Microbiology and teaching laboratories sterilise culture media, glassware and waste several times a day. Their floor-standing sterilisers are quick to heat but slow to cool, so one load of liquid blocks the machine for half a day. They need a vertical top-loading autoclave with fast cooling that one person can load and run and that rolls to its place.

It stands in a room at 15 to 30 °C, is wiped with 70% ethanol, and plugs into an ordinary 16 A socket. Bottles must not boil over or burst while they cool. Nobody may be able to open it under pressure, or while the liquid is above 80 °C, even if the controller fails under pressure. IEC 61010-2-040 and the pressure equipment rules apply.

The maker is a stainless sheet-metal and welding shop with a small machine shop. Tooling for the whole product may cost 20,000 euro, and only two welders are approved for pressure work.

| Need | Target or limit |
|---|---|
| Yearly volume | 300 |
| Liquid load | six full 1 L bottles, 101 mm across, 225 mm tall, 9 kg in all |
| Dry load | two layers of glassware, 130 mm tall |
| Sterilising | saturated steam at 121 and 134 °C, air removed first |
| Cooling | the liquid load from 121 to 80 °C in 45 min |
| Rim to lift loads over | at most 850 mm above the floor |
| Floor space, over fixed fittings | 700 mm wide, 900 mm deep |
| Mass, empty | at most 170 kg |
| Hand force on the lid | at most 60 N |
| Supply | 230 V, 16 A |
| Water and drain connections | G1/2 male |
| Cost to make | at most 7,000 euro |

# The design

**What the chamber holds and withstands**

Six bottles of 101 mm fit in a basket 367 mm wide inside, clear of its two inward grips. That basket goes into a 400 mm bore. Two baskets, stacked 180 mm apart, take the dry load.

Steam at 134 °C has about 2.0 bar over atmosphere. I allow for steam at 140 °C and 2.6 bar, and design for the 2.9 bar at which the safety valve opens. The 3 mm shell then sees 0.29 × 200 / 3 = 19 MPa. Pressure alone would allow thinner sheet, but sockets are welded to the shell and a coil is soldered on. The lid is the hard part: inside the seal's 202 mm radius, 0.29 × π × 202² gives 37 kN. The vessel and lid that hold the steam are 316 stainless, sealed with silicone and EPDM; the baskets are 304.

**Getting the rim below 850 mm**

From the chamber's lowest point to the rim is 537 mm. Steam could come from a heater in the chamber's own sump, but that pool would have to be cooled with every load. A separate generator avoids this. Under the chamber it would reach 407 mm above the floor and push the rim to 944 mm, so it stands in the left rear corner. The electrics stand in the right rear corner, behind a folded wall and roof. The low pumps go under the chamber, and the rim ends at 766 mm.

**Holding 37 kN without bolts**

Eight swing bolts would carry 4.6 kN each, but the user would undo eight hot bolts per load. A bayonet lid would have to turn with its fan, screen and cables. I choose six flat segments that slide 12 mm outward from the lid into a groove in the collar.

They reach 7 mm past the collar's mouth, 6 mm of it bearing. Over about 1,160 mm of edge the load is 32 N/mm. With a lever of 6 mm from the lid ring's edge, the 5.7 mm segments bend at 32 × 6 / (5.7² / 6) = 35 MPa. The same lever pries their inner ends upward with about 9 kN, which the cap ring and twelve M6 screws take.

One cam ring drives all six: 12° of turn moves the pins out through slanted slots. A self-locking 100 N actuator turns it with a stroke of 33 mm. The steam load lies across the segments' travel, so it does not push them back.

**Keeping it shut when the controller is wrong**

An inductive sensor reports the lid down, and the actuator's end switch reports it locked. Steam may enter only when both agree. Independently, chamber pressure lifts a diaphragm and an 8 mm pin into a hole in the cam's lever. The return spring gives 1.7 N and the diaphragm has about 1,000 mm², so the pin rises at a few hundredths of a bar.

**Cooling liquid without boiling it**

Six litres and their glass give off about 1.1 MJ from 121 to 80 °C, or about 420 W over 45 minutes. The bottles' sides offer 0.38 m². At a mean difference of 60 K they need about 18 W/m²K, where still gas gives roughly 5. So a fan must drive gas past the bottles to a cold wall. At 18 W/m²K the shell's 0.53 m² needs another 44 K from gas to wall, and 104 K is more than a load at about 100 °C has over the water. The fan must therefore give more; how much has to be worked out.

Spraying water on the load could crack glass. A full water jacket means a second welded shell. A 10 × 1 mm tube soldered round the outside avoids both; it comes in two lengths of about 4.9 m, since stock tube is 6 m long. Filtered compressed air is to keep the pressure up while the steam collapses, so that the bottles do not boil. The fan is driven through a sealed magnetic coupling, with no shaft seal to leak.

**A heavy lid for one hand**

The lid is estimated at 27 kg and pulls with about 74 N m when shut. A motor would lift it, but springs cost less. Two tension springs in the cabinet pull on the hinge arms' tails: 2 × 284 N × 0.141 m = 80 N m. Two light torsion springs add under 4 N m. Greased bronze washers, pressed by disc springs, hold the lid where it is left, once it is more than about 20° open.

The hinge shaft can rise 2 mm in its slots, while the locked lid rises only 0.8 mm, so pressure does not load the hinge. The seal's lips are bent 1.5 mm and still touch after that rise.

**Making 300 a year**

Panels, pan and uprights are laser-cut and folded 304 sheet, mostly 1.5 to 4 mm, left bare because ethanol does not harm it. The shell is rolled with one butt seam. The dishes are spun, which asks for round knuckles and flat centres. Collar and lid ring are cut from plate and milled; the collar's groove is open to a disc cutter.

The blue hood, console and fascia are thermoformed ABS. Injection moulds for covers this wide would break the tooling budget. Forming needs draft and large radii and gives no screw bosses, so blocks are glued in. The one at the nose is PC, because the liner there reaches about 105 °C. Fingers that lift the lid by that edge would burn, so a handle cut from 20 mm ABS plate is cemented to the nose, 42 mm above the edge. It stands out 54 mm of the 84 mm that the floor space leaves. Along the plate, the excess over the room falls to about a third every √(0.18 × 0.02 / (2 × 10)) = 0.013 m. Even from a wall at 105 °C in a room at 30 °C, that leaves about 3 K at the bar, 44 mm out; what the warm air rising from the edge adds is to be tested. A force of 60 N on the bar bends the hood's wall at about 60 × 53 / (2 × 140) × 6 / 3² = 8 MPa. ABS softens near 100 °C, so a wall at 105 °C would give way: the nose needs a heat break from the liner, or the hood and handle must be made from PC. The wall and the cemented joint are then to be tested under this force while hot. The seal needs its own silicone mould.

**What is bought**

Valves, pumps, heater, condenser, filters, sensors, actuator, fan drive, display, castors and switches are bought whole. Pipe threads are G1/4 inside, except the heater's G1, and G1/2 at the rear wall.

**Order of assembly**

The frame is welded, then takes its door, castors, generator, pumps and electrics. The vessel is welded and given its coils, tested with water on the bench, wrapped, and lowered onto two rails. The deck follows. The lid is built aside, pinned to its brackets through the springs, and given its hood. The balance springs are hooked on, and the panels close the cabinet.

**Check against the brief**

- Volume, 300: to be tested. The processes suit it, but the hours of the two pressure welders are not worked out; the seal and the three covers need moulds or forms.
- Liquid load: met. Seven bottles fit, but a basket is rated at 100 N, so six, at 88 N, is the limit. With the upper basket out, they have over 300 mm for their 225 mm. One person lifts about 12 kg, basket included.
- Dry load: met, 150 mm under the lower basket's grips for 130 mm.
- Sterilising: met for pressure, with 2.9 bar against 2.0. Air removal by a vacuum pulse is to be tested.
- Cooling in 45 min: to be tested, once the fan's flow is settled.
- Bottles boiling over or bursting: not shown; the compressor's flow must be worked out against the collapsing steam, then tried with full bottles.
- Rim: met, 766 mm of 850 mm.
- Floor space: met, 657 × 870 mm of 700 × 900 mm, with the lid's handle and the brake pedals turned outward. Hoses and cord need more room behind.
- Mass: met, 154 kg of 170 kg by the sum of the pieces.
- Rolling: met; even three castors carry 240 kg.
- Room at 15 to 30 °C: open until the electrics' temperatures are measured at 30 °C.
- Hand force: to be tested. The estimate is 47 N to close and 11 N to open. A seal moulded too tall would raise the closing force.
- Supply: not surely met. The nominal 3,600 W draw 15.7 A, and the heater's tolerance has to be added; if that passes 16 A, a smaller heater is needed. The heater takes 3,400 W, so the controller must not run all pumps with it.
- Connections: met, G1/2 male.
- No opening under pressure: to be tested; the pin is there to block the lock. The 80 °C limit rests on the sensors and controller once the chamber is vented, so after a fault it is missed. Before release the cam's lever needs a second bolt that stays shut, even without power, until a temperature limiter independent of the controller finds the load below 80 °C. The bolt's place and drive at the lever have to be worked out, and how the limiter feels the load when the probe is not in a bottle. The model still lacks this bolt and its limiter.
- Standards: to be assessed, with a water test at 4.35 bar for the chamber and, by the same factor of 1.5, at 6 bar for the generator.
- Ethanol: met for the steel; the formed ABS and the cemented handle are to be tested.
- Cost and tooling: not costed; both must be priced before release. The hand-moved lid, folded sheet and thermoformed covers serve them.

Some trade-offs remain. Once unlocked, the lid rises about 20° by itself. After a fault, the user must vent by hand, wait for the load to cool, unscrew a hatch and free the actuator to open it. Until the second bolt is built in, only the user's care keeps a hot load shut then. The hinge's friction depends on peeled shims.

design.py (build123d, millimetres) builds the pieces and their assembly, and ends with product, the parts list, where each made piece names the folder of its shop programs. Its other words: bodies: what moves as one, the first standing still; joins: how the copies of a body hold; joints: a tree, each at 0 in the pose drawn; stops: copies that meet at the end of a range; loops: pins that close a linkage; followers: pushed along until they touch; springs: their two ends; cables: drawn only; order: each copy with the way it comes from, and how far; show: about six seconds of the product at work; bends: pressed aside as the other moves; carries: the load of its use; yearly: how many are made in a year; spec: the ratings, loads, sizes and flows of such a product. Part 1 of 4:

FILE: design.py
from math import asin, atan, ceil, cos, degrees, pi, radians, sin, sqrt, tan

from build123d import *

# The chamber's axis is the z axis. Heights of lid pieces are given with the lid shut.

# Cabinet
HALF, FRONT, REAR, BOTTOM, DECK = 305, -225, 505, 40, 760
SKIN, BOW, SKIRT, SEAM = 1.5, 45, 44, 1
INSIDE, BACK, PANEL_TOP = HALF - SKIN, REAR - SKIN, DECK - SKIRT - SEAM
BOW_R = (HALF**2 + BOW**2) / (2 * BOW)
BOW_Y = FRONT - BOW + BOW_R
JAMB, UPRIGHT_T, JAMB_DEPTH, CHEEK = 208, 2, 20, 45
PAN_Z, PAN_T, PAN_BACK = 70, 4, 58
FLOOR = PAN_Z + PAN_T
FRONT_H, REAR_H = PANEL_TOP - SEAM - BOTTOM, DECK - 4 - PAN_Z
STUD_IN, STUD_Z, STUD_D, STUD_HEAD, PANEL_FLANGE = 32, 175, 10, 14, 25
VENTS, VENT_PITCH, VENT_W, VENT_H, VENT_Y, VENT_Z = 20, 29.5, 5, 108, 146, 628
FASCIA_Z, FASCIA_H, FASCIA_WRAP, FASCIA_T = 643, 142, 22, 2.6
FASCIA_SCREWS, FASCIA_SCREW_Y = (690, 602), FRONT + 11
DOOR_HALF, DOOR_H, DOOR_EDGE, DOOR_BOW, DOOR_LAND = 205, 529, 22, 20, 12
DOOR_PIN, DOOR_HINGES, DOOR_SWING = (DOOR_HALF + 1.5, FRONT - 1), (70, 520), 94.5
JAMB_SCREW_Y, TAB_SCREW_Z, CATCH_SCREWS = FRONT + 13, 690, 12
COVER_HALF, COVER_Z = 236, 120  # of the rear panel
COVER_SCREWS, PANEL_SCREWS, DECK_SCREW = [(224, z) for z in (150, 420, 690)], [(290, z) for z in (150, 660)], (260, 742)
INNER_T, INNER_H, INNER_FACE, INNER_STEP, INNER_SCREWS, INNER_TAB = 1, 496, (70, -242), (135, -204), 100, 30
ROCKER_AT, ROCKER_HOLES = (FRONT + 35, DECK - SKIRT / 2), [(13, 19.2), (22, 30)]  # the lid's and the main switch
ROCKER_TILT, ROCKER_POCKET, ROCKER_PIVOT, ROCKER_STEM, SWITCH_WELL = 11, 3, 2, (4.6, 9), (10, 13.5)
PLUNGER_D, PLUNGER_L, PLUNGER_Z, PLUNGER_TRAVEL, MAIN_POLES = 3, 6.5, -5, 1, (-4, 4)
CLICK_WIRE, CLICK_COILS, CLICK_L, CLICK_FREE = 0.4, 8, 7, 10  # the plungers' springs
CONTACT, TROUGH, CREST = (4, 8, 0.6), 30, -15  # the blades' size, and the slope of their flanks in the lid's and the main switch
CLINCH = {3: (4.2, 6.3, 1.5), 4: (5.4, 7.9, 2)}  # self-clinching nuts: hole, body, height
CASTORS = [(s * x, y) for x, y in ((245, FRONT + 52), (255, REAR - 40)) for s in (-1, 1)]
WHEEL_R, TRAIL, PEDAL, SWIVEL = 25, 18, 72, (-25, -25, 115, 115)
BOX, BOX_WALL, BOX_CORNER, RAIL_X, RAIL_BOLTS, RAIL_SLEEVE = 30, 2, 4, 270, (-90, 235), 14
RAIL_LENGTH, BAR_LENGTH = BACK - FRONT - 2 * UPRIGHT_T, 2 * (INSIDE - UPRIGHT_T - 2 * PAN_T)
MID_Y = (FRONT + BACK) / 2

# Vessel
BORE_R, WALL, SHELL_H = 200, 3, 420
COLLAR_R, MOUTH_R, GROOVE_R, COLLAR_EDGE, LEAD_IN, DECK_GAP = 253, 230, 239, 4, 1, 3
COLLAR_Z, LAND_Z, GROOVE_Z, GROOVE_TOP, RIM_Z = 730, 741, 752.5, 760.5, 766  # the locked lid has 0.8 of lift
SHELL_Z = COLLAR_Z - SHELL_H
BOTTOM_DISH = dict(radius=BORE_R, flat=25, crown=350, knuckle=40, skirt=10)
CARRIER_T, CARRIER_Z, DOWEL_X, DOWEL_HOLE = 6, COLLAR_Z - 6, 244, (6, 6)
BUFFERS = (272, -40), (190, 200)  # under the deck
PORT_Z, PORT_D, SPIGOT_D, SOCKET_D, SOCKET_L = 692, 16.2, 16, 22, 22
PORTS = dict(air=55, pressure=75, exhaust=90, safety=108, steam=177.5, gauge=225)  # degrees
SENSOR_TILT, SENSOR_DEPTH = 12, 55  # the chamber's sensor stands in the bottom dish, where it is coldest
G14, G14_PITCH, G12, G12_PITCH, G1, G1_PITCH = 13.16, 1.337, 20.96, 1.814, 33.25, 2.309  # ISO 228 pipe threads
PIPE_D, PIPE_WALL, PIPE_BEND, VALVE_L, FITTING_L, PIPE_STOP, STEAM_REACH = 10, 1, 30, 45, 24, 9, 290
UNION_L, TEE_L, TEE_SIDE, COCK_L, FILTER_L, ELBOW_H, ELBOW_STOP, BARB_ELBOW = 30, 36, (20, 0, 15), 40, 108, 14, 13, (30, 11)
COIL_R, COIL_PITCH, COIL_TURNS, COIL_Z, COIL_TAIL = BORE_R + WALL + PIPE_D / 2 + 0.05, 40, 3.5, (330, 490), 165
JACKET_T, WRAP_T, WRAP_Z = 5, 25, (300, 660)
PLATE_R, PLATE_T, PLATE_Z = 196, 2, SHELL_Z - 6
STRAINER_R, STRAINER_T, KEY_TONGUE, KEY_GRIP = 65, 1, (10, 16), (24, 25)
PLATE_LUGS, PLATE_LUG = 4, (25, 40)
BASKET_R, BASKET_H, BASKET_SLOTS, BASKET_SLOT, BASKET_SLOT_Z = 185, 180, 48, (7, 125), 80
FOOT_R, FOOT_DEPTH, FOOT_TAPER, FOOT_HOLE, FOOT_T = 182.5, 20, 14, 318, 1
HANDLE_W, HANDLE_D, HANDLE_REACH, HANDLE_BEND, HANDLE_DOWN = 100, 5, 35, 8, 26

# Hinge
HINGE_Y, HINGE_Z, POSE, FULL_OPEN = 305, 782, 43, 80
SHAFT_D, SHAFT_PLAY, BUSH_D, SLEEVE_OD, SLEEVE_L, FRICTION_D, FREE_BORE, FRICTION_T = 16, 0.05, 20, 24, 40, 32, 16.4, 3
TAP_DRILL = {4: 3.3, 8: 6.8}
SHAFT_TAP, POST_TAP, HOLDER_TAP = (8, 15, 19), (4, 10, 13), (4, 10, 12)  # thread, its depth, drilled depth
BRACKET_X, BRACKET_R, PLATE, ARM_X = 103, 14, 10, 118
BRACKET_TABS, BRACKET_TAB = (-50, 9), 10  # they stand in slots of the carrier
SHAFT_SLOT, DOG_HOLE = (18, 16.3), (4.5, 4)  # the shaft rolls up about its dogs when pressure lifts the lid
DISC_T, DISC_FITTED, SHAFT_SHIM = 0.8, 5.2, 1.5  # four disc springs in series, 7.4 high when free; peeling the shim sets the friction
DISC_X = ARM_X + PLATE / 2 + FRICTION_T
SHAFT_HALF = DISC_X + DISC_FITTED - SHAFT_SHIM
TORSION_X, TORSION_R, TORSION_WIRE, TORSION_PITCH, TORSION_TURNS, TORSION_LEGS = 34, 11.5, 3, 5.5, 9, (63, 45)
TORSION_ANGLE, TORSION_FREE = 360 * TORSION_TURNS + 90 - POSE, POSE - FULL_OPEN - 15
TAIL, TAIL_STOP = (140, -33), 38  # from the hinge's axis
ANCHOR, SPRING_X, SPRING_OD, SPRING_WIRE, SPRING_COILS, SPRING_FREE, HOOK_GAP = (170, 130), 139, 28, 3.2, 98, 335, 5.5
SPRING_TENSION = 47  # newtons wound into the closed coils
ANCHOR_STEP = 10  # a hole higher or lower sets the lid's balance
FOOT_H, SHIM, ARM_TOP, TIE_Y, TIE = 33, 0.5, 842, 265, (20, 6)  # the shims set the lid flat on its seat
TIE_Z = HINGE_Z + TORSION_R + TORSION_WIRE / 2

# Lid
RING_R, HUB_R, HUB_BORE, RING_Z, DECK_Z, LINER_Z = 227, 188, 180, 744, 754, 772
LID_DISH = dict(radius=HUB_BORE, flat=90, crown=150, knuckle=25, skirt=4)
DISH_T, BOSS_R, BOSS_T, DISH_HOLE, GLAND_TILT = 5, 88, 8, 150, 12
SEAL_IN, SEAL_OUT, SEAL_FOOT, SEAL_SQUEEZE, LIP_PRESS = 200, 216, 2, 0.5, 1.5
LIP_ROOM, LIP_FILLET = 0.9, 1.5  # the lips' roots stand off the land, so that the lips bend and do not lie flat
RETAINERS, RETAINER_IN, RETAINER_T, SCREW_R, SCREW_STEP = 8, 213, 3, 220, 15
SEGMENTS, SEGMENT_HALF, SEGMENT_T, BLOCK_T, SEGMENT_R, THROW = 6, 94, 5.7, 6, 225, 12
GUIDE_PLAY, GUIDE_HOLE = 0.5, 6.2
CAM_R, CAM_T, CAM_TURN, PIN_R, PIN_D = 215, 4, 12, 196, 6
CAP_IN, CAP_Z, BOLT_R = 202, DECK_Z + BLOCK_T, 221
CAP_T, CAP_REBATE, CAP_ROOF = LINER_Z - CAP_Z, CAM_R + 0.5, CAM_T + 0.3
BOLT_SKEW = degrees(asin(ARM_X / BOLT_R)) - 30
FOOT_Y = sqrt(BOLT_R**2 - ARM_X**2)
LEVER_AT, LEVER_R, LEVER_T, LEVER_EYE, DRIVE_R, BLOCK_PIN_R, PIN_LIFT, PIN_GAP = 100, 195, 3, 116, 165, 46, 5, 2
ACTUATOR_AT, MOTOR_D, MOTOR_H = (140, 150), 70, 32
SLEEVE_D, SLEEVE_PITCH, SLEEVE_BORE, SLEEVE_H, SLEEVE_ROOF = 48, 1.5, 40, 30, 4
PIN_CAP_D, PIN_CAP_THREAD, PIN_CAP_FLOOR, PIN_CAP_HOLES = 54, 8, 2.5, (5, 12)
PIN_CAP_STEPS = (SLEEVE_D + 0.4, 3), (45, 1), (39, 2)  # diameter and depth of the thread's relief, the diaphragm's recess and the room under it
PIN_SPRING_OD, PIN_SPRING_WIRE, PIN_SPRING_COILS, PIN_SPRING_L, PIN_SPRING_FREE = 13.5, 0.8, 8, 22, 30
PISTON_D, PISTON_L, STEM_D, STOP_D, CLIP_GROOVE = 32, 3, 8, 10, (6, 0.75)
FAN_R, FAN_Z, BLADES, BLADE, FAN_HUB, SET_SCREW_Z = 68, 748, 8, (44, 18), (20, 8, 18), 11
GUARD_R, GUARD_Z, GUARD_SLOTS, POST_X, POST_D = 111, 724, 12, 85, 10
HOLDER_D, HOLDER_L, HOLDER_RECESS, PROBE_DOWN, PROBE_HOLE = 20, 28, (7, 4), 17, 4.1
RING_GROOVE, RING_DOWN = (16, 2.2), PROBE_DOWN - 2.5  # an O-ring presses 0.5 on the probe's sheath
HOOK_WIRE, HOOK_COIL = 2, (6, 7, 4 * 360, (10, 10))
SENSOR_R, SENSOR_L, SENSOR_Z = 238, 24, RIM_Z + 0.5

# Hood: half width, y of the front corners, of the nose and of the back, lean, side view, its radii, edge radius
HOOD_Z, HOOD_T, HOOD_TOP, HOOD_BLEND = LINER_Z - 1, 3, 108, 12
LEDGE = (287, -213, -263, 310, 4, ((-290, 20), (20, 63), (255, 63), (330, 22)), (900, 70), 10)
SHOULDER = (250, -214, -257, 303, 20, ((-290, 38), (-150, 98), (215, 98), (330, 40)), (260, 90), 16)
CROWN = (208, -66, -274, 300, 9, ((-320, 91), (-140, HOOD_TOP), (330, HOOD_TOP)), (1200,), 14)
HOOD_NOTCH, HOOD_WINDOW, HOOD_WINDOW_Y = (304, 32), (200, 180, 10), 100
HOOD_VENT_COUNT, HOOD_VENT_PITCH = 8, 14
HOOD_VENTS, HOOD_VENT = [(-205, 60), (205, 60)], (20, 5)
BLOCK_IN, BLOCK_W, BLOCK_H, BLOCK_Z, BLOCK_PILOT = 10, 16, 14, LINER_Z + SKIN - HOOD_Z, 2.8
HOOD_BLOCKS = [(x * LEDGE[0], y, 90 - 90 * x) for x in (1, -1) for y in (-100, 285)] + [(x, LEDGE[3], 90) for x in (178, -178)]
NOSE_BLOCK = (0, CROWN[2] + 0.2, -90)
PULL_W, PULL_FRONT, PULL_T, PULL_Z, PULL_BAR, PULL_SLOT = 140, -331, 20, 42, 18, (100, 32)  # the lid's handle; its height is from the hood's rim
CONSOLE_Z, CONSOLE_T, CONSOLE_HALF, CONSOLE_Y, CONSOLE_H, CONSOLE_END = HOOD_Z + HOOD_TOP + HOOD_T + 0.05, 3, 173, -72, 122, 235
SCREEN, SCREEN_UP, SCREEN_TILT, PAD = (173, 105, 3), 102, 45, (204, 126, 2)
CONSOLE_R, CONSOLE_PEAK = 290, (CONSOLE_Y + CONSOLE_H / tan(radians(SCREEN_TILT)) + 6, CONSOLE_H + 6)
HATCH_WINDOW, HATCH_W, HATCH_ANGLE, HATCH_T, HATCH_SCREW_X, HATCH_HOLE = (140, 90, 3), 178, 22, 1, 80, 4
HATCH_R, HATCH_SLOTS, HATCH_SLOT, HATCH_STEP = CONSOLE_R + CONSOLE_T + 0.05, 7, (4, 120), 2.4

# Services
GEN_D, GEN_H, GEN_PORT, GEN_LIFT, GEN_BASE_T, GEN_TOP_T = 139.7, 270, 48, 45, 8, 10
GEN_TOP_PORTS, GEN_BASE_PORTS = dict(level=30, relief=90, limit=150, breaker=210, steam=270, boiler=330), dict(feed=270, blowdown=330)  # degrees
GEN_X, GEN_Y, _ = Vector(BORE_R + WALL + SOCKET_L + ELBOW_H, -STEAM_REACH).rotate(Axis.Z, PORTS["steam"]) + Vector(0, GEN_PORT)
GEN_BOLTS = [(x, y) for x in (-55, 55) for y in (-78, 78)]
GEN_Z = FLOOR + GEN_LIFT
GEN_TOP = GEN_Z + GEN_BASE_T + GEN_H + GEN_TOP_T
EAR, EAR_T = 7, 4
UNITS = {  # length, width, height, place on the pan
    "Compressor": (150, 80, 105, -115, -80), "Vacuum pump": (150, 80, 105, 115, -80), "Feed pump": (100, 50, 60, -200, 90), "Condenser": (190, 46, 84, 75, 265)}
CONDENSER_X, CONDENSER_LOW, CONDENSER_HIGH = 75, 28, 64  # its ports
CHASSIS_Y, CHASSIS_ENDS, CHASSIS_H, CHASSIS_DEPTH, CHASSIS_T = 334, (-129, 165), 560, 87.5, 3
GEAR = {  # length, width, height, place on the chassis
    "Power supply": (215, 115, 30, 0, 300), "Heater relay": (80, 50, 68, -55, 205), "Contactor": (54, 70, 62, 50, 205), "Terminal block": (90, 30, 25, -30, 125)}
EARTH_AT, BOARD_AT, BOARD, BOARD_HOLES, BOARD_LIFT = (70, 125), (0, 425), (200, 110, 2), (95, 100), 8
HEATER_EXIT, LOOM_EXIT, EXIT_HOLE = (122, 205), (122, 425), 32
TERMINALS, TERMINAL_Y = [side * (13 + 12 * k) for side in (-1, 1) for k in range(7)[::side]], 49  # the board's lower row
INPUTS = dict(display=-85, serial=-73, load=-54, chamber=-31, locked=-13, pressure=13, boiler=25, level=37, limit=49, lid=64, rocker=82)  # its upper row
BULKHEADS, BULKHEAD_Z = dict(drain=150, outlet=75, water=0, safety=-50, relief=-95, feed=-140, blowdown=-186), 100
GLAND_AT, MAIN_AT, FUSE_AT, GAUGE_AT, COCK_AT, LOOM_HOLE = (258, 200), (258, 595), (258, 560), (0, 215), (0, 150), 18

X, Y, Z = Vector(1, 0, 0), Vector(0, 1, 0), Vector(0, 0, 1)
UP = (Align.CENTER, Align.CENTER, Align.MIN)
CUT, SIDES = Mode.SUBTRACT, (1, -1)
LID = Pos(0, HINGE_Y, HINGE_Z) * Rot(-POSE, 0, 0) * Pos(0, -HINGE_Y, -HINGE_Z)


def polar(r, angle, z=0):
    return Vector(r * cos(radians(angle)), r * sin(radians(angle)), z)


def mirrored(places):
    """The places on the right, and then on the left."""
    return [(side * x, y) for side in SIDES for x, y in places]


def facing(at, way, x=None):
    """A place whose z axis points that way."""
    return Location(Plane(at, x_dir=x, z_dir=way))


def posed(*point):
    return (LID * Pos(*point)).position


def bore(d, *places, along=Z, length=30):
    """Cuts holes that are centred on the places."""
    with Locations(*[facing(Vector(p), along) for p in places]):
        Cylinder(d / 2, length, mode=CUT)


def block(a, b, mode=Mode.ADD):
    """A box between two corners."""
    with Locations((Vector(a) + Vector(b)) / 2):
        Box(*(abs(v) for v in Vector(b) - Vector(a)), mode=mode)


def rod(d, at, way, length, mode=Mode.ADD):
    with Locations(facing(at, way)):
        Cylinder(d / 2, length, align=UP, mode=mode)


def hexagon(flats, z, height, mode=Mode.ADD):
    add(Solid.extrude(Face(Wire.make_polygon([polar(flats / sqrt(3), 60 * k, z) for k in range(6)])), Z * height), mode=mode)


def turned(*outline):
    """A piece revolved from (radius, z) corners."""
    with BuildPart() as p:
        with BuildSketch(Plane.XZ):
            Polygon(*outline, align=None)
        revolve(axis=Axis.Z)
    return p.part


def tube(outside, inside, length):
    return turned((inside / 2, 0), (outside / 2, 0), (outside / 2, length), (inside / 2, length))


def folded(t, *corners, inner=1):
    """The section of a sheet that lies left of its outer corners, bent at a radius of so many thicknesses."""
    with BuildSketch() as s:
        with BuildLine():
            FilletPolyline(*corners, radius=(inner + 1) * t)
            offset(amount=t, side=Side.LEFT)
        make_face()
    return s.sketch


def swept(path, d, wall=0):
    """Wire or tube along a path of lines and arcs."""
    mouth = Plane(path[0] @ 0, z_dir=path[0] % 0)
    outer = Solid.sweep(Face(Wire.make_circle(d / 2, mouth)), Wire(path))
    if not wall:
        return outer
    inner = Solid.sweep(Face(Wire.make_circle(d / 2 - wall, mouth)), Wire(path))
    ends = [Plane(e @ k, z_dir=e % k) * (Circle(d / 2) - Circle(d / 2 - wall)).face() for e, k in ((path[0], 0), (path[-1], 1))]
    return Solid(Shell([f for f in outer.faces() + inner.faces() if f.geom_type != GeomType.PLANE] + ends))


def coiled(radius, pitch, angle, legs):
    """The path of a right-hand coil about z, in tangent arcs, with a level leg at each end."""
    def leg(start, way, level, length):
        ease = Edge.make_tangent_arc(start, way, start + way + level)
        return [ease, Edge.make_line(ease @ 1, ease @ 1 + level * (length - 2))]
    arcs = 2 * ceil(angle / 120)
    path = [e.reversed() for e in leg(X * radius, -Vector(0, 2 * pi * radius, pitch).normalized(), -Y, legs[0])[::-1]]
    for turn in (angle * k / arcs for k in range(1, arcs + 1)):
        path.append(Edge.make_tangent_arc(path[-1] @ 1, path[-1] % 1, polar(radius, turn, pitch * turn / 360)))
    return path + leg(path[-1] @ 1, path[-1] % 1, polar(1, angle + 90), legs[1])


def bent(radius, *corners):
    with BuildLine() as line:
        FilletPolyline(*corners, radius=radius)
    return line.wire().order_edges()


def creases(part):
    """Edges above z = 0 at which two faces meet at an angle."""
    sides = {}
    for face in part.faces():
        for edge in face.edges():
            sides.setdefault(edge, []).append(face.normal_at(edge @ 0.5))
    return [e for e, n in sides.items() if len(n) == 2 and n[0].dot(n[1]) < 0.999 and e.bounding_box().max.Z > 1]


# ---------------------------------------------------------------- cabinet

def make_pan():
    edge, front, back = INSIDE - UPRIGHT_T, FRONT + JAMB_DEPTH, BACK - JAMB_DEPTH
    with BuildPart() as p:
        with BuildSketch(Plane.XZ.offset(-back)):
            add(folded(PAN_T, (-edge, 40), (-edge, 0), (edge, 0), (edge, 40)))
        extrude(amount=back - front, dir=-Y)
        with BuildSketch(Plane.YZ):
            add(folded(PAN_T, (0, PAN_T), (front - 2 * PAN_T, PAN_T), (front - 2 * PAN_T, -22)))
        extrude(amount=190, both=True)
        with BuildSketch(Plane.YZ):
            add(folded(PAN_T, (0, 0), (BACK, 0), (BACK, PAN_BACK)))
        extrude(amount=JAMB - 3, both=True)
        bore(21.5, *[(x, BACK, BULKHEAD_Z - PAN_Z) for x in BULKHEADS.values()], along=Y)
        bore(10.5, *CASTORS)
        bore(6.6, *[(GEN_X + x, GEN_Y + y) for x, y in GEN_BOLTS])
        bore(4, *PAN_SCREWS)
    return p.part


def upright(height):
    """A corner channel, its face on y = 0 and its jamb on x = 0."""
    width = INSIDE - JAMB
    with BuildPart() as p:
        with BuildSketch():
            add(folded(UPRIGHT_T, (0, JAMB_DEPTH), (0, 0), (width, 0), (width, CHEEK)))
        extrude(amount=height / 2, both=True)
    return p.part


def make_front_upright():
    """Alike at both ends, so that it fits left and right. The side panel's studs slide into its slots."""
    mid = BOTTOM + FRONT_H / 2
    with BuildPart() as p:
        add(upright(FRONT_H))
        with BuildSketch(Plane.YZ.offset(INSIDE - JAMB)):
            with Locations((CHEEK, STUD_Z), (CHEEK, -STUD_Z)):
                SlotCenterToCenter(2 * (CHEEK - STUD_IN), STUD_D + 0.4)
        extrude(amount=-UPRIGHT_T, mode=CUT)
        for end in (1, -1):
            bore(CLINCH[3][0], *[(INSIDE - JAMB, FASCIA_SCREW_Y - FRONT, end * (z - mid)) for z in FASCIA_SCREWS], along=X)
            bore(CLINCH[4][0], *[(0, JAMB_SCREW_Y - FRONT, end * z) for z in (TAB_SCREW_Z - mid, INNER_SCREWS, CATCH_SCREWS)], along=X)
    return p.part


def make_rear_upright():  # it ends at the pan, which leaves room for a foot on the castor's pedal
    with BuildPart() as p:
        add(upright(REAR_H).moved(Pos(0, 0, PAN_Z + REAR_H / 2)))
        bore(CLINCH[4][0], *[(x - JAMB, 0, z) for x, z in REAR_NUTS], along=Y)
    return p.part


def make_mains_upright():  # the right rear one
    with BuildPart() as p:
        add(make_rear_upright().mirror(Plane.YZ))
        with Locations((JAMB - MAIN_AT[0], 0, MAIN_AT[1])):
            Box(ROCKER_HOLES[1][0], 10, ROCKER_HOLES[1][1], mode=CUT)
        for d, (x, z) in ((16.3, GLAND_AT), (12.5, FUSE_AT)):
            bore(d, (JAMB - x, 0, z), along=Y)
    return p.part


def box_tube(length):
    with BuildPart() as p:
        with BuildSketch(Plane.XZ):
            RectangleRounded(BOX, BOX, BOX_CORNER)
            offset(amount=-BOX_WALL, mode=CUT)
        extrude(amount=length / 2, both=True)
    return p.part


def make_rail():
    with BuildPart() as p:
        add(box_tube(RAIL_LENGTH))
        bore(9, *[(0, y - MID_Y, BOX / 2) for y in RAIL_BOLTS], length=10)
        bore(RAIL_SLEEVE + 0.5, *[(0, y - MID_Y, -BOX / 2) for y in RAIL_BOLTS], length=10)
    return p.part


def make_spring_bar():
    return box_tube(BAR_LENGTH)


def make_spring_lug():
    with BuildPart() as p:
        with BuildSketch():
            with Locations((0, ANCHOR_STEP)):
                Circle(11)
                Rectangle(22, ANCHOR[1] + ANCHOR_STEP - FLOOR - BOX, align=(Align.CENTER, Align.MAX))
            with GridLocations(0, ANCHOR_STEP, 1, 3):
                Circle(3, mode=CUT)
        extrude(amount=PLATE / 2, both=True)
    return p.part


def make_right_panel():
    """Its outer face lies on x = 0."""
    lip, start, end = 15, FRONT + 115, REAR - 115
    with BuildPart() as p:
        with BuildSketch(Plane.YZ):
            with Locations((FRONT, BOTTOM)):
                Rectangle(REAR - 2 * SKIN - FRONT, PANEL_TOP - BOTTOM, align=Align.MIN)
            with Locations((FRONT, FASCIA_Z - FASCIA_H / 2 - SEAM)):
                Rectangle(FASCIA_WRAP + SEAM, 2 * FASCIA_H, align=Align.MIN, mode=CUT)
            with Locations(*[((start + end) / 2, z) for z in (BOTTOM, PANEL_TOP)]):
                Rectangle(end - start + 2 * SKIN, 6 * SKIN, mode=CUT)
            with Locations((VENT_Y, VENT_Z)), GridLocations(VENT_PITCH, 0, VENTS, 1):
                SlotOverall(VENT_H, VENT_W, rotation=90, mode=CUT)
        extrude(amount=-SKIN)
        for corners in (((-lip, BOTTOM), (0, BOTTOM), (0, BOTTOM + lip)), ((0, PANEL_TOP - lip), (0, PANEL_TOP), (-lip, PANEL_TOP))):
            with BuildSketch(Plane.XZ.offset(-end)):
                add(folded(SKIN, *corners))
            extrude(amount=end - start, dir=-Y)
        with BuildSketch(Plane.XY.offset(PAN_Z)):  # the rear flange
            add(folded(SKIN, (0, REAR - lip), (0, REAR), (-PANEL_FLANGE, REAR)))
        extrude(amount=PANEL_TOP - PAN_Z)
        bore(4.5, *[(x - HALF, REAR, z) for x, z in PANEL_SCREWS], along=Y)
    return p.part


def make_left_panel():
    return make_right_panel().mirror(Plane.YZ)


def make_rear_panel():
    with BuildPart() as p:
        with BuildSketch():
            with Locations((0, (COVER_Z + PANEL_TOP) / 2)):
                Rectangle(2 * COVER_HALF, PANEL_TOP - COVER_Z)
            with Locations((0, 480)), GridLocations(VENT_PITCH, 0, 12, 1):
                SlotOverall(VENT_H, VENT_W, rotation=90, mode=CUT)
        extrude(amount=-SKIN)
        bore(4.5, *mirrored(COVER_SCREWS))
    return p.part


def make_inner_panel():  # it shuts the machine bay off behind the door, and carries the gauge and the vent cock
    edge, back = JAMB - INNER_T, INNER_STEP[1]
    half = [INNER_FACE, INNER_STEP, (edge, back), (edge, FRONT + 4)]
    with BuildPart() as p:
        with BuildSketch(Plane.XY.offset(FLOOR)):
            add(folded(INNER_T, *[(-x, y) for x, y in half[::-1]], *half))
        extrude(amount=INNER_H)
        with BuildSketch(Plane.XZ):
            Rectangle(2 * (edge - 2 * INNER_T), 2 * DECK)
            with Locations(*[(0, z) for z in INNER_SCREW_Z]):
                Rectangle(2 * HALF, INNER_TAB)
        extrude(amount=HALF, mode=Mode.INTERSECT)
        bore(4.5, *[(side * JAMB, JAMB_SCREW_Y, z) for side in SIDES for z in INNER_SCREW_Z], along=X)
        for d, (x, z) in ((63.4, GAUGE_AT), (12.5, COCK_AT)):
            bore(d, (x, INNER_FACE[1], z), along=Y)
    return p.part


def make_deck():
    """Its top lies on z = 0."""
    bend, gap = 2 * SKIN, 3 * SKIN
    front = BOW_Y - sqrt((BOW_R - SKIN) ** 2 - HALF**2)
    with BuildPart() as p:
        with BuildSketch():
            with Locations((0, BOW_Y)):
                Circle(BOW_R - SKIN)
            with Locations((0, REAR - gap)):
                Rectangle(2 * (HALF - gap), 1000, align=(Align.CENTER, Align.MAX), mode=Mode.INTERSECT)
        extrude(amount=-SKIN)
        with BuildSketch(Plane.XZ.offset(gap - REAR)):
            add(folded(SKIN, (HALF, -SKIRT), (HALF, 0), (-HALF, 0), (-HALF, -SKIRT)))
        extrude(amount=REAR - gap - front, dir=-Y)
        with BuildSketch(Plane.YZ):
            add(folded(SKIN, (REAR, -SKIRT), (REAR, 0), (REAR - 20, 0)))
        extrude(amount=HALF - gap, both=True)
        block((-INSIDE + 0.5, BACK, -SKIRT), (INSIDE - 0.5, REAR, -gap))
        bore(2 * (COLLAR_R + DECK_GAP), (0, 0))
        for side in (1, -1):
            block((side * INSIDE, REAR - gap, -SKIRT), (side * HALF, REAR, -gap))
            block((side * (BRACKET_X - 6), HINGE_Y - BRACKET_R - 1, -bend), (side * ARM_X, HINGE_Y + BRACKET_R + 1, 1), CUT)
            block((side * (ARM_X - 6.5), HINGE_Y - 36, -bend), (side * (ARM_X + 6.5), HINGE_Y + 32, 1), CUT)
            bore(8, (side * TORSION_X, HINGE_Y + TORSION_R))
            bore(4.5, (side * DECK_SCREW[0], REAR, DECK_SCREW[1] - DECK), along=Y)
        bore(LOOM_HOLE, LOOM_AT)
        with Locations((-HALF, ROCKER_AT[0], ROCKER_AT[1] - DECK)):
            Box(10, *ROCKER_HOLES[0], mode=CUT)
    return p.part


def make_deck_front():
    with BuildPart() as p:
        with BuildSketch(Plane.XZ):
            with Locations((BOW_R, 0)):
                Rectangle(SKIN, SKIRT, align=Align.MAX)
        revolve(axis=Axis.Z, revolution_arc=2 * BOW_ANGLE)
    return p.part


def make_deck_tab():
    with BuildPart() as p:
        with BuildSketch(Plane.XZ):
            add(folded(UPRIGHT_T, (UPRIGHT_T, TAB_SCREW_Z - 8 - DECK + SKIN), (UPRIGHT_T, 0), (-16, 0)))
        extrude(amount=7, both=True)
        bore(4.5, (0, 0, TAB_SCREW_Z - DECK + SKIN), along=X)
    return p.part


def fascia_body(grow):
    """The fascia's form, its rim on z = 0 and its face toward +z."""
    half, high = INSIDE + 0.3 + grow, FASCIA_H / 2 - FASCIA_T + grow
    with BuildPart() as p:
        Box(2 * half, 2 * high, 100, align=UP)
        draft(p.faces().filter_by(Axis.X), Plane.XY, 1)
        draft(p.faces().sort_by(Axis.Y)[::5], Plane.XY, 1)
        with Locations((0, 0, FASCIA_WRAP + BOW + 0.5 - BOW_R)):
            Cylinder(BOW_R + grow, 2 * FASCIA_H, rotation=(90, 0, 0), mode=Mode.INTERSECT)
        fillet(creases(p.part), 3 + grow)
    return p.part


def make_fascia():
    with BuildPart() as p:
        add(fascia_body(FASCIA_T))
        add(fascia_body(0), mode=CUT)
        for side in (1, -1):
            for half, deep in FASCIA_TRIM:
                block((-half, side * FASCIA_LIP, 0), (half, side * FASCIA_H, deep), CUT)
        bore(3.4, *FASCIA_HOLES, along=X)
    return p.part


def make_door():
    half = DOOR_HALF - DOOR_LAND - 3
    slope = 2 * DOOR_BOW / DOOR_HALF
    with BuildPart() as p:
        with BuildSketch():
            with BuildLine():
                edge = FilletPolyline((-DOOR_HALF, -4), (-DOOR_HALF, -DOOR_EDGE), (-half, -DOOR_EDGE - slope * (DOOR_HALF - half)), radius=2 * SKIN)
                TangentArc(edge @ 1, (half, (edge @ 1).Y), tangent=edge % 1)
                mirror(edge, Plane.YZ)
                offset(amount=SKIN, side=Side.LEFT)
            make_face()
        extrude(amount=DOOR_H)
    return p.part


# ---------------------------------------------------------------- vessel

def dish_line(radius, flat, crown, knuckle, skirt, grow=0):
    """A dished end's inside from its rim on z = 0 to its axis, as (radius, z)."""
    turn = degrees(asin((radius - knuckle - flat) / (crown - knuckle)))
    with BuildLine() as line:
        Line((radius + grow, 0), (radius + grow, skirt))
        corner = JernArc((radius + grow, skirt), (0, 1), knuckle + grow, 90 - turn)
        dome = JernArc(corner @ 1, corner % 1, crown + grow, turn)
        Line(dome @ 1, (0, (dome @ 1).Y))
    return line.wire()


def dish(sizes, hole, t, over=0):
    inner, outer = dish_line(**sizes, grow=over), dish_line(**sizes, grow=over + t)
    with BuildPart() as p:
        with BuildSketch(Plane.XZ):
            with BuildLine():
                add([inner, outer])
                Line(inner @ 0, outer @ 0)
                Line(inner @ 1, outer @ 1)
            make_face()
        revolve(axis=Axis.Z)
        bore(hole, (0, 0), length=400)
    return p.part


def make_bottom_dish():
    with BuildPart() as p:
        add(dish(BOTTOM_DISH, PORT_D, WALL))
        bore(PORT_D, SENSOR_SEAT, along=SENSOR_WAY)
    return p.part


def make_shell():
    with BuildPart() as p:
        add(tube(2 * (BORE_R + WALL), 2 * BORE_R, SHELL_H))
        for angle in PORTS.values():
            bore(PORT_D, polar(BORE_R, angle, PORT_Z - SHELL_Z), along=polar(1, angle))
    return p.part


def make_collar():
    land, low, high, top = (z - COLLAR_Z for z in (LAND_Z, GROOVE_Z, GROOVE_TOP, RIM_Z))
    with BuildPart() as p:
        add(turned((BORE_R, 0), (COLLAR_R, 0), (COLLAR_R, top), (MOUTH_R + LEAD_IN, top), (MOUTH_R, top - LEAD_IN), (MOUTH_R, high), (GROOVE_R, high),
                   (GROOVE_R, low), (MOUTH_R, low), (MOUTH_R, land), (BORE_R, land)))
        fillet(p.edges().group_by(Axis.Z)[-1].sort_by(SortBy.LENGTH)[-1], COLLAR_EDGE)
        for side in SIDES:
            add(drilled(*DOWEL_HOLE).moved(facing((side * DOWEL_X, 0, 0), -Z)), mode=CUT)
    return p.part


def make_carrier():
    edge, tongue, stop = RAIL_X + BOX / 2, BRACKET_X + 8, HINGE_Y - TAIL_STOP
    with BuildPart() as p:
        block((-edge, -120, 0), (edge, stop, CARRIER_T))
        block((-tongue, stop, 0), (tongue, HINGE_Y + 25, CARRIER_T))
        bore(2 * 235, (0, 0))
        bore(9, *CARRIER_BOLTS)
        bore(DOWEL_HOLE[0] + 0.1, (DOWEL_X, 0), (-DOWEL_X, 0))
        for y, outward in zip(BRACKET_TABS, (0, PLATE)):  # the rear slots are open to the side
            with Locations(*mirrored([(BRACKET_X + outward / 2, HINGE_Y + y)])):
                Box(PLATE + 0.4 + outward, BRACKET_TAB + 0.3, CARRIER_T, align=UP, mode=CUT)
        bore(7, *[(side * TORSION_X, HINGE_Y + TORSION_R + TORSION_WIRE / 2 - 3.5) for side in (1, -1)])
    return p.part


def make_socket():  # G1/4
    return turned((G14 / 2, -WALL), (SPIGOT_D / 2, -WALL), (SPIGOT_D / 2, 0), (SOCKET_D / 2, 0), (SOCKET_D / 2, SOCKET_L), (G14 / 2, SOCKET_L))


def make_coil():
    return swept(coiled(COIL_R, COIL_PITCH, 360 * COIL_TURNS, (COIL_TAIL, COIL_TAIL)), PIPE_D, PIPE_WALL)


def make_steam_pipe():  # its long leg bends as the generator grows with heat
    return swept(bent(PIPE_BEND, (0, 0, 0), (0, 0, STEAM_RISE), (-STEAM_RUN, 0, STEAM_RISE)), PIPE_D, PIPE_WALL)


def perforated(radius, t, d, pitch):
    """A disc with rings of holes."""
    with BuildPart() as p:
        with BuildSketch():
            Circle(radius)
            Circle(d / 2, mode=CUT)
            for k in range(1, int((radius - d) / pitch) + 1):
                with PolarLocations(k * pitch, 6 * k):
                    Circle(d / 2, mode=CUT)
        extrude(amount=t)
    return p.part


def make_plate_lug():  # welded into the bottom dish, it carries the load plate
    reach, width = PLATE_LUG
    with BuildPart() as p:
        with BuildSketch():
            with Locations((BORE_R, 0)):
                RectangleRounded(2 * reach, width, 6)
            Circle(BORE_R, mode=Mode.INTERSECT)
        extrude(amount=WALL)
    return p.part


def make_load_plate():
    return perforated(PLATE_R, PLATE_T, 20, 42)


def make_strainer():  # it rests on its rim, so that water runs under all its holes
    with BuildPart() as p:
        add(perforated(STRAINER_R, STRAINER_T, 3, 9))
        Box(SKIN + 0.2, KEY_TONGUE[0] + 0.2, STRAINER_T, align=UP, mode=CUT)
    return p.part


def make_strainer_key():  # a grip, and a tongue that centres the strainer in the drain
    (width, depth), (_, height) = KEY_TONGUE, KEY_GRIP
    with BuildPart() as p:
        with BuildSketch() as s:
            Rectangle(*KEY_GRIP, align=(Align.CENTER, Align.MIN))
            fillet(s.vertices().group_by(Axis.Y)[-1], 6)
            Rectangle(width, depth, align=(Align.CENTER, Align.MAX))
            chamfer(s.vertices().group_by(Axis.Y)[0], 3)
            with Locations((0, 0.6 * height)):
                Circle(5, mode=CUT)
        extrude(amount=SKIN / 2, both=True)
    return p.part


def make_basket_floor():  # it stands out by a ledge for the wall's fillet weld
    return perforated(BASKET_R + SKIN, SKIN, 22, 39)


def make_basket_wall():
    with BuildPart() as p:
        add(tube(2 * BASKET_R, 2 * BASKET_R - 2 * SKIN, BASKET_H - SKIN))
        with Locations((0, 0, BASKET_SLOT_Z)), PolarLocations(BASKET_R, BASKET_SLOTS, 180 / BASKET_SLOTS):
            Box(10, *BASKET_SLOT, mode=CUT)
    return p.part


def foot_corners():
    """The outside of the basket's foot, as (radius, z); the inner edge of its rim meets the floor."""
    return (FOOT_HOLE / 2, 0), (FOOT_R - FOOT_TAPER, 0), (FOOT_R, FOOT_DEPTH - FOOT_T * sin(atan(FOOT_TAPER / FOOT_DEPTH)))


def make_basket_foot():  # a cone that centres the basket in the rim of the one below
    with BuildPart() as p:
        with BuildSketch(Plane.XZ):
            add(folded(FOOT_T, *foot_corners(), inner=4))
        revolve(axis=Axis.Z)
    return p.part


def make_basket_handle():
    side = [(0, 0, -HANDLE_REACH), (0, 0, 0), (-HANDLE_REACH, 0, 0)]
    return swept(bent(HANDLE_BEND, *[Vector(p) - Y * s * HANDLE_W / 2 for s in (1, -1) for p in side[::s]]), HANDLE_D)


def make_generator_shell():
    return tube(GEN_D, GEN_D - 2 * WALL, GEN_H)


def make_generator_base():
    with BuildPart() as p:
        with BuildSketch():
            RectangleRounded(142, 180, 10)
        extrude(amount=GEN_BASE_T)
        bore(6.6, *GEN_BOLTS)
        bore(G14, *[polar(GEN_PORT, angle) for angle in GEN_BASE_PORTS.values()])
    return p.part


def make_generator_top():
    with BuildPart() as p:
        Cylinder(GEN_D / 2, GEN_TOP_T, align=UP)
        bore(G1, (0, 0))
        bore(G14, *[polar(GEN_PORT, angle) for angle in GEN_TOP_PORTS.values()])
    return p.part


def make_chassis():  # its face lies on z = 0; with its front wall and roof it shuts the electrics off from the wet side
    t, (front, back), top, deep = CHASSIS_T, CHASSIS_ENDS, CHASSIS_H, CHASSIS_DEPTH
    with BuildPart() as p:
        with BuildSketch(Plane.XZ):
            add(folded(t, (front, deep), (front, -t), (back, -t)))
        extrude(amount=top - 2 * t, dir=Y)
        with BuildSketch(Plane.YZ.offset(back)):
            add(folded(t, (0, -t), (top, -t), (top, deep)))
        extrude(amount=back - front - 2 * t, dir=-X)
        block((front, top - t, t), (front + 2 * t, top, deep))
        block((front, 0, deep - 2 * PAN_T), (front + t, 40, deep), CUT)
        bore(4, *GEAR_SCREWS)
        bore(3, *BOARD_SCREWS)
        bore(16.3, HEATER_EXIT)
        bore(EXIT_HOLE, LOOM_EXIT)
    return p.part


def make_board():
    with BuildPart() as p:
        Box(*BOARD, align=UP)
        with GridLocations(*BOARD_HOLES, 3, 2):
            Hole(1.6)
    return p.part


# ---------------------------------------------------------------- hinge

def make_hinge_bracket():
    """The shaft lies at the origin, at the bottom of a slot; y is up."""
    foot = COLLAR_Z - HINGE_Z
    with BuildPart() as p:
        with BuildSketch():
            Circle(BRACKET_R)
            Polygon((BRACKET_R, 0), (-BRACKET_R, 0), (-BRACKET_R, foot + 24), (-55, foot + 8), (-55, foot), (BRACKET_R, foot), align=None)
            with Locations(*[(x, foot) for x in BRACKET_TABS]):
                Rectangle(BRACKET_TAB, CARRIER_T - 1, align=(Align.CENTER, Align.MAX))
            with Locations((0, (SHAFT_SLOT[0] - SHAFT_D + SHAFT_PLAY) / 2)):
                SlotOverall(*SHAFT_SLOT, rotation=90, mode=CUT)
        extrude(amount=PLATE / 2, both=True)
        rod(5, (0, 0, 0), X, BRACKET_R + 1, CUT)
    return p.part


def make_hinge_arm():
    # It arches over the dish, and its tail runs back under the deck to the balance spring
    sole = LINER_Z + SKIN + SHIM
    foot = sole + FOOT_H
    arch = [(283, sole), (157, sole), (143, 803), (80, 826), (-80, 826), (-143, 803), (-157, sole), (-200, sole), (-200, foot), (-176, foot),
            (-110, ARM_TOP), (165, ARM_TOP), (176, foot), (285, foot)]
    stop = [Vector(-TAIL_STOP, v).rotate(Axis.Z, FULL_OPEN) for v in (-62, -32)]
    with BuildPart() as p:
        with BuildSketch():
            Polygon(*[(y - HINGE_Y, z - HINGE_Z) for y, z in arch], (11, 11), (28, TAIL[1] + 7), (TAIL[0], TAIL[1] + 7), (TAIL[0], TAIL[1] - 7), *stop, (-12, -10), align=None)
            Circle(16)
            with Locations(TAIL):
                Circle(7.5)
            with Locations((TIE_Y - HINGE_Y, TIE_Z + TIE[1] - HINGE_Z)):
                Rectangle(TIE[0] + 0.4, TIE[1] + 1.5, align=(Align.CENTER, Align.MAX), mode=CUT)
        extrude(amount=PLATE / 2, both=True)
        bore(BUSH_D, (0, 0))
        bore(6, TAIL)
        bore(6.6, *[(y - HINGE_Y, foot - HINGE_Z - FOOT_H / 2) for y in (FOOT_Y, -FOOT_Y)], along=Y, length=FOOT_H + 2)
    return p.part


def make_arm_tie():  # welded in one arm and free in the other, so that the disc springs can press both on their friction washers
    with BuildPart() as p:
        Box(2 * ARM_X + PLATE, *TIE, align=UP)
    return p.part


def make_actuator_lug():
    with BuildPart() as p:
        with BuildSketch():
            Circle(12)
            Rectangle(ACTUATOR_AT[0] - ARM_X + PLATE / 2, 24, align=(Align.MAX, Align.CENTER))
        extrude(amount=LEVER_T)
        bore(5, (0, 0))
    return p.part


def make_hinge_shaft():
    with BuildPart() as p:
        Cylinder((SHAFT_D - SHAFT_PLAY) / 2, 2 * SHAFT_HALF)
        for end in (1, -1):
            add(blind(*SHAFT_TAP).moved(facing(Z * end * SHAFT_HALF, Z * end)), mode=CUT)
            add(drilled(*DOG_HOLE).moved(facing((SHAFT_D / 2, 0, end * BRACKET_X), X)), mode=CUT)
    return p.part


def drilled(d, depth):
    """The room of a blind hole under z = 0."""
    return turned((0, 0), (0, -depth - 0.3 * d), (d / 2, -depth), (d / 2, 0))


def blind(d, thread, depth):
    """The room of a blind tapped hole under z = 0."""
    core = TAP_DRILL[d] / 2
    return turned((0, 0), (0, -depth - 0.6 * core), (core, -depth), (core, -thread), (d / 2, -thread), (d / 2, 0))

def make_hinge_sleeve():  # captive on the shaft, between the torsion springs
    return tube(SLEEVE_OD, FREE_BORE, SLEEVE_L)


def make_friction_washer():
    return tube(FRICTION_D, FREE_BORE, FRICTION_T)


def make_right_torsion_spring():
    return swept(coiled(TORSION_R, TORSION_PITCH, TORSION_ANGLE, TORSION_LEGS), TORSION_WIRE)


def make_left_torsion_spring():
    return make_right_torsion_spring().mirror(Plane.XY)


def make_balance_spring():
    return tube(SPRING_OD, SPRING_OD - 2 * SPRING_WIRE, SPRING_L)


# ---------------------------------------------------------------- lid

def make_lid_ring():
    deck, top = DECK_Z - RING_Z, LINER_Z - RING_Z
    with BuildPart() as p:
        add(turned((HUB_BORE, 0), (SEAL_IN, 0), (SEAL_IN, SEAL_FOOT), (SEAL_OUT, SEAL_FOOT), (SEAL_OUT, 0), (RING_R, 0), (RING_R, deck),
                   (HUB_R, deck), (HUB_R, top), (HUB_BORE, top)))
        bore(3, *RETAINER_SCREWS)
        bore(6, *LID_BOLTS)
    return p.part


def make_lid_dish():
    with BuildPart() as p:
        add(dish(LID_DISH, DISH_HOLE, DISH_T))
        bore(PORT_D, GLAND_SEAT, along=GLAND_WAY)
    return p.part


def make_lid_boss():
    with BuildPart() as p:
        Cylinder(BOSS_R, BOSS_T, align=UP)
        bore(20, (0, 0))
        bore(PORT_D, BLOCK_PIN)
    return p.part


def make_lid_seal():
    """A foot that the retainers squeeze into the ring's groove, and two lips on the collar's land: the inner one holds steam in, the outer one air out."""
    foot_in, foot_out, heel, tip = SEAL_IN + 0.2, SEAL_OUT - 0.5, RETAINER_IN - 0.3, -RETAINER_T - LIP_PRESS
    root = LIP_ROOM - RETAINER_T
    inner_lip = (205, -1), (205, -1.4), (201.8, tip + 0.7), (201.8, tip), (202.2, tip), (206, root)
    outer_lip = (208, root), (211.2, tip), (211.5, tip), (211.5, tip + 0.5), (208.6, -1.6), (208.6, -1)
    with BuildPart() as p:
        add(turned((192, 0), (192, -1), *inner_lip, *outer_lip, (heel, -1), (heel, -SEAL_SQUEEZE), (foot_out, -SEAL_SQUEEZE),
                   (foot_out, SEAL_FOOT), (foot_in, SEAL_FOOT), (foot_in, 0)))
        fillet(p.edges().filter_by(GeomType.CIRCLE).filter_by_position(Axis.Z, root - 0.1, root + 0.1), LIP_FILLET)
    return p.part


def make_seal_retainer():
    half = 180 / RETAINERS - 0.1
    with BuildPart() as p:
        with BuildSketch():
            Circle(RING_R)
            Circle(RETAINER_IN, mode=CUT)
            Polygon((0, 0), polar(300, -half), polar(300, half), align=None, mode=Mode.INTERSECT)
        extrude(amount=RETAINER_T)
        with Locations(*[polar(SCREW_R, k * SCREW_STEP, RETAINER_T) for k in (-1, 0, 1)]):
            CounterSinkHole(1.7, 3.4, counter_sink_angle=90)
    return p.part


def make_lock_segment():
    """Drawn in; thrown, its edge is concentric with the collar's groove."""
    with BuildPart() as p:
        with BuildSketch():
            with Locations((-THROW, 0)):
                Circle(SEGMENT_R + THROW)
            Circle(HUB_R + 1, mode=CUT)
            Rectangle(300, 2 * SEGMENT_HALF, align=(Align.MIN, Align.CENTER), mode=Mode.INTERSECT)
        extrude(amount=SEGMENT_T)
        chamfer(p.edges().group_by(Axis.Z)[-1].sort_by(Axis.X)[-1], LEAD_IN)
        bore(PIN_D, (PIN_R, 0))
    return p.part


def make_guide_block():
    apex = Vector(2 * (SEGMENT_HALF + GUIDE_PLAY), 0)
    with BuildPart() as p:
        with BuildSketch():
            Polygon(apex, apex + polar(60, -30), apex + polar(60, 30), align=None)
            Circle(RING_R, mode=Mode.INTERSECT)
            Rectangle(2 * 195, 100, mode=CUT)
        extrude(amount=BLOCK_T)
        bore(GUIDE_HOLE, polar(BOLT_R, BOLT_SKEW), polar(BOLT_R, -BOLT_SKEW))
    return p.part


def make_cam_ring():
    with BuildPart() as p:
        with BuildSketch():
            Circle(CAM_R)
            Circle(HUB_R + 0.3, mode=CUT)
            for angle in SEGMENT_AT:
                inner, outer = cam_slot(angle)
                SlotCenterPoint((inner + outer) / 2, outer, PIN_D + 0.2, mode=CUT)
        extrude(amount=CAM_T)
    return p.part


def cam_slot(angle):
    return polar(PIN_R, angle), polar(PIN_R + THROW, angle - CAM_TURN)


def make_cam_lever():  # its top lies on z = 0; its eye runs round the fan drive, so that it cannot swing about the pressure pin
    with BuildPart() as p:
        with BuildSketch(Plane.XZ):
            add(folded(LEVER_T, (LEVER_R, CAP_Z + CAM_T - LEVER_Z), (LEVER_R, 0), (0, 0)))
        extrude(amount=17, both=True)
        rod(LEVER_EYE, (0, 0, 0), -Z, LEVER_T)
        bore(MOTOR_D + 1, (0, 0))
        bore(5, (DRIVE_R, 0))
        bore(STEM_D + 2, (BLOCK_PIN_R, 0))
    return p.part


def make_cap_ring():
    with BuildPart() as p:
        add(turned((CAP_REBATE, 0), (RING_R, 0), (RING_R, CAP_T), (CAP_IN, CAP_T), (CAP_IN, CAP_ROOF), (CAP_REBATE, CAP_ROOF)))
        bore(6.6, *LID_BOLTS)
    return p.part


def make_pin_sleeve():  # z = 0 under the boss; its spigot is welded from above, and its mouth has a thread M48 x 1.5
    with BuildPart() as p:
        rod(SLEEVE_D, (0, 0, 0), -Z, SLEEVE_H)
        rod(SPIGOT_D, (0, 0, 0), Z, BOSS_T)
        rod(SLEEVE_BORE, (0, 0, -SLEEVE_ROOF), -Z, SLEEVE_H, CUT)
        bore(STEM_D + 0.2, (0, 0))
    return p.part


def make_pin_cap():  # its mouth lies on z = 0; it seats on the sleeve, and its holes let the steam in and take a pin spanner
    d, x = PIN_CAP_HOLES
    with BuildPart() as p:
        rod(PIN_CAP_D, (0, 0, 0), -Z, PIN_CAP_H)
        z = 0
        for across, deep in ((SLEEVE_D, PIN_CAP_THREAD), *PIN_CAP_STEPS):
            rod(across, (0, 0, z), -Z, deep, CUT)
            z -= deep
        bore(d, (x, 0, z), (-x, 0, z), length=2 * PIN_CAP_FLOOR)
    return p.part


def make_pressure_pin():
    # A head on the diaphragm, a collar that ends its lift and a stem with a clip groove; z = 0 under the boss
    with BuildPart() as p:
        rod(PISTON_D, (0, 0, PISTON_Z), -Z, PISTON_L)
        rod(STOP_D, (0, 0, PISTON_Z), Z, PIN_SPRING_L - PIN_LIFT)
        rod(STEM_D, (0, 0, PISTON_Z), Z, PIN_TOP - PISTON_Z)
        chamfer(p.edges().sort_by(Axis.Z)[-1], 0.5)
        add(tube(PISTON_D, *CLIP_GROOVE).moved(Pos(0, 0, BOSS_T)), mode=CUT)
    return p.part


def make_pin_spring():
    return tube(PIN_SPRING_OD, PIN_SPRING_OD - 2 * PIN_SPRING_WIRE, PIN_SPRING_L)


def make_fan_disc():
    return tube(2 * FAN_R, 8.2, SKIN)


def make_fan_blade():
    with BuildPart() as p:
        Box(*BLADE, SKIN)
    return p.part


def make_fan_hub():
    with BuildPart() as p:
        add(tube(*FAN_HUB))
        rod(4, (0, 0, SET_SCREW_Z), X, FAN_HUB[0], CUT)
    return p.part


def make_guard_post():
    with BuildPart() as p:
        Cylinder(POST_D / 2, POST_L, align=UP)
        add(blind(*POST_TAP).moved(Rot(180, 0, 0)), mode=CUT)
    return p.part


def make_fan_guard():
    with BuildPart() as p:
        with BuildSketch():
            Circle(GUARD_R)
            with PolarLocations(50, GUARD_SLOTS):
                SlotOverall(52, 4, mode=CUT)
        extrude(amount=SKIN)
        bore(4.5, (0, 0), (POST_X, 0), (-POST_X, 0))
    return p.part


def make_probe_holder():  # its top lies on z = 0
    with BuildPart() as p:
        rod(HOLDER_D, (0, 0, 0), -Z, HOLDER_L)
        chamfer(p.edges().sort_by(Axis.Z)[0], 1)
        rod(HOLDER_RECESS[0], (0, 0, -HOLDER_L), Z, HOLDER_RECESS[1], CUT)
        add(blind(*HOLDER_TAP), mode=CUT)
        add(tube(2 * HOLDER_D, *RING_GROOVE).moved(Pos(0, 0, -RING_DOWN - RING_GROOVE[1] / 2)), mode=CUT)
        bore(PROBE_HOLE, (0, 0, -PROBE_DOWN), along=Y)
    return p.part


def make_lead_hook():
    return swept(coiled(*HOOK_COIL), HOOK_WIRE)


def make_liner():
    half, corner, nose, back = LEDGE[:4]
    with BuildPart() as p:
        with BuildSketch() as s:
            add(plan(half - 0.6, corner + 0.6, nose + 0.6, back - 0.6))
            fillet(s.vertices(), LEDGE[-1])
            with Locations((0, CROWN[1])):
                Circle(CROWN[0] - 0.9)
            Circle(CAP_IN + 1, mode=CUT)
            for width, y in ((196, 250), (270, 283)):
                with Locations((0, y)):
                    Rectangle(width, 100, align=(Align.CENTER, Align.MIN), mode=CUT)
        extrude(amount=SKIN)
        bore(20, (LOOM_AT[0], back))
        bore(6.6, *LID_BOLTS)
        bore(4, *HOOD_SCREWS)
        bore(8.4, polar(SENSOR_R, 225), polar(SENSOR_R, 45))
    return p.part


def plan(half, corner, nose, back):
    with BuildSketch() as s:
        with BuildLine():
            ThreePointArc((-half, corner), (0, nose), (half, corner))
            Polyline((half, corner), (half, back), (-half, back), (-half, corner))
        make_face()
    return s.sketch


def tier(grow, half, corner, nose, back, lean, crest, radii, edge):
    """One step of the hood: its plan, drafted, under its side view."""
    with BuildPart() as p:
        with BuildSketch():
            add(plan(half, corner, nose, back))
            if grow:
                offset(amount=grow / cos(radians(lean)), kind=Kind.INTERSECTION)
        extrude(amount=130)
        draft([f for f in p.faces() if abs(f.normal_at().Z) < 0.01], Plane.XY, lean)
        with BuildSketch(Plane.YZ):
            with BuildLine():
                FilletPolyline(*crest, radius=radii)
                Polyline(crest[-1], (crest[-1][0], -10), (crest[0][0], -10), crest[0])
            make_face()
            if grow:
                offset(amount=grow)
        extrude(amount=400, both=True, mode=Mode.INTERSECT)
        fillet(creases(p.part), edge + grow)
    return p.part


def hood_body(grow):
    with BuildPart() as p:
        for sizes in (LEDGE, SHOULDER, CROWN):
            add(tier(grow, *sizes))
        fillet(creases(p.part), HOOD_BLEND - grow)
    return p.part


def make_hood():
    with BuildPart() as p:
        add(hood_body(HOOD_T))
        add(hood_body(0), mode=CUT)
        with BuildSketch(Plane.XY.offset(70)):
            with Locations((0, HOOD_WINDOW_Y)):
                RectangleRounded(*HOOD_WINDOW)
            with Locations(*HOOD_VENTS), GridLocations(0, HOOD_VENT_PITCH, 1, HOOD_VENT_COUNT, align=Align.MIN):
                SlotOverall(*HOOD_VENT)
        extrude(amount=60, mode=CUT)
        block((-HOOD_NOTCH[0] / 2, HINGE_Y - 20, 0), (HOOD_NOTCH[0] / 2, HINGE_Y + 20, HOOD_NOTCH[1]), CUT)
    return p.part


def glue_block(lean):
    """Its slanted end is glued to the hood's wall, which meets the rim at x = 0."""
    low, high, slope = BLOCK_Z, BLOCK_Z + BLOCK_H, tan(radians(lean))
    with BuildPart() as p:
        with BuildSketch(Plane.XZ):
            Polygon((-2 * BLOCK_IN, low), (-low * slope, low), (-high * slope, high), (-2 * BLOCK_IN, high), align=None)
        extrude(amount=BLOCK_W / 2, both=True)
        bore(BLOCK_PILOT, (-BLOCK_IN, 0), length=50)
    return p.part


def make_hood_block():
    return glue_block(LEDGE[4])


def make_nose_block():
    return glue_block(CROWN[4])
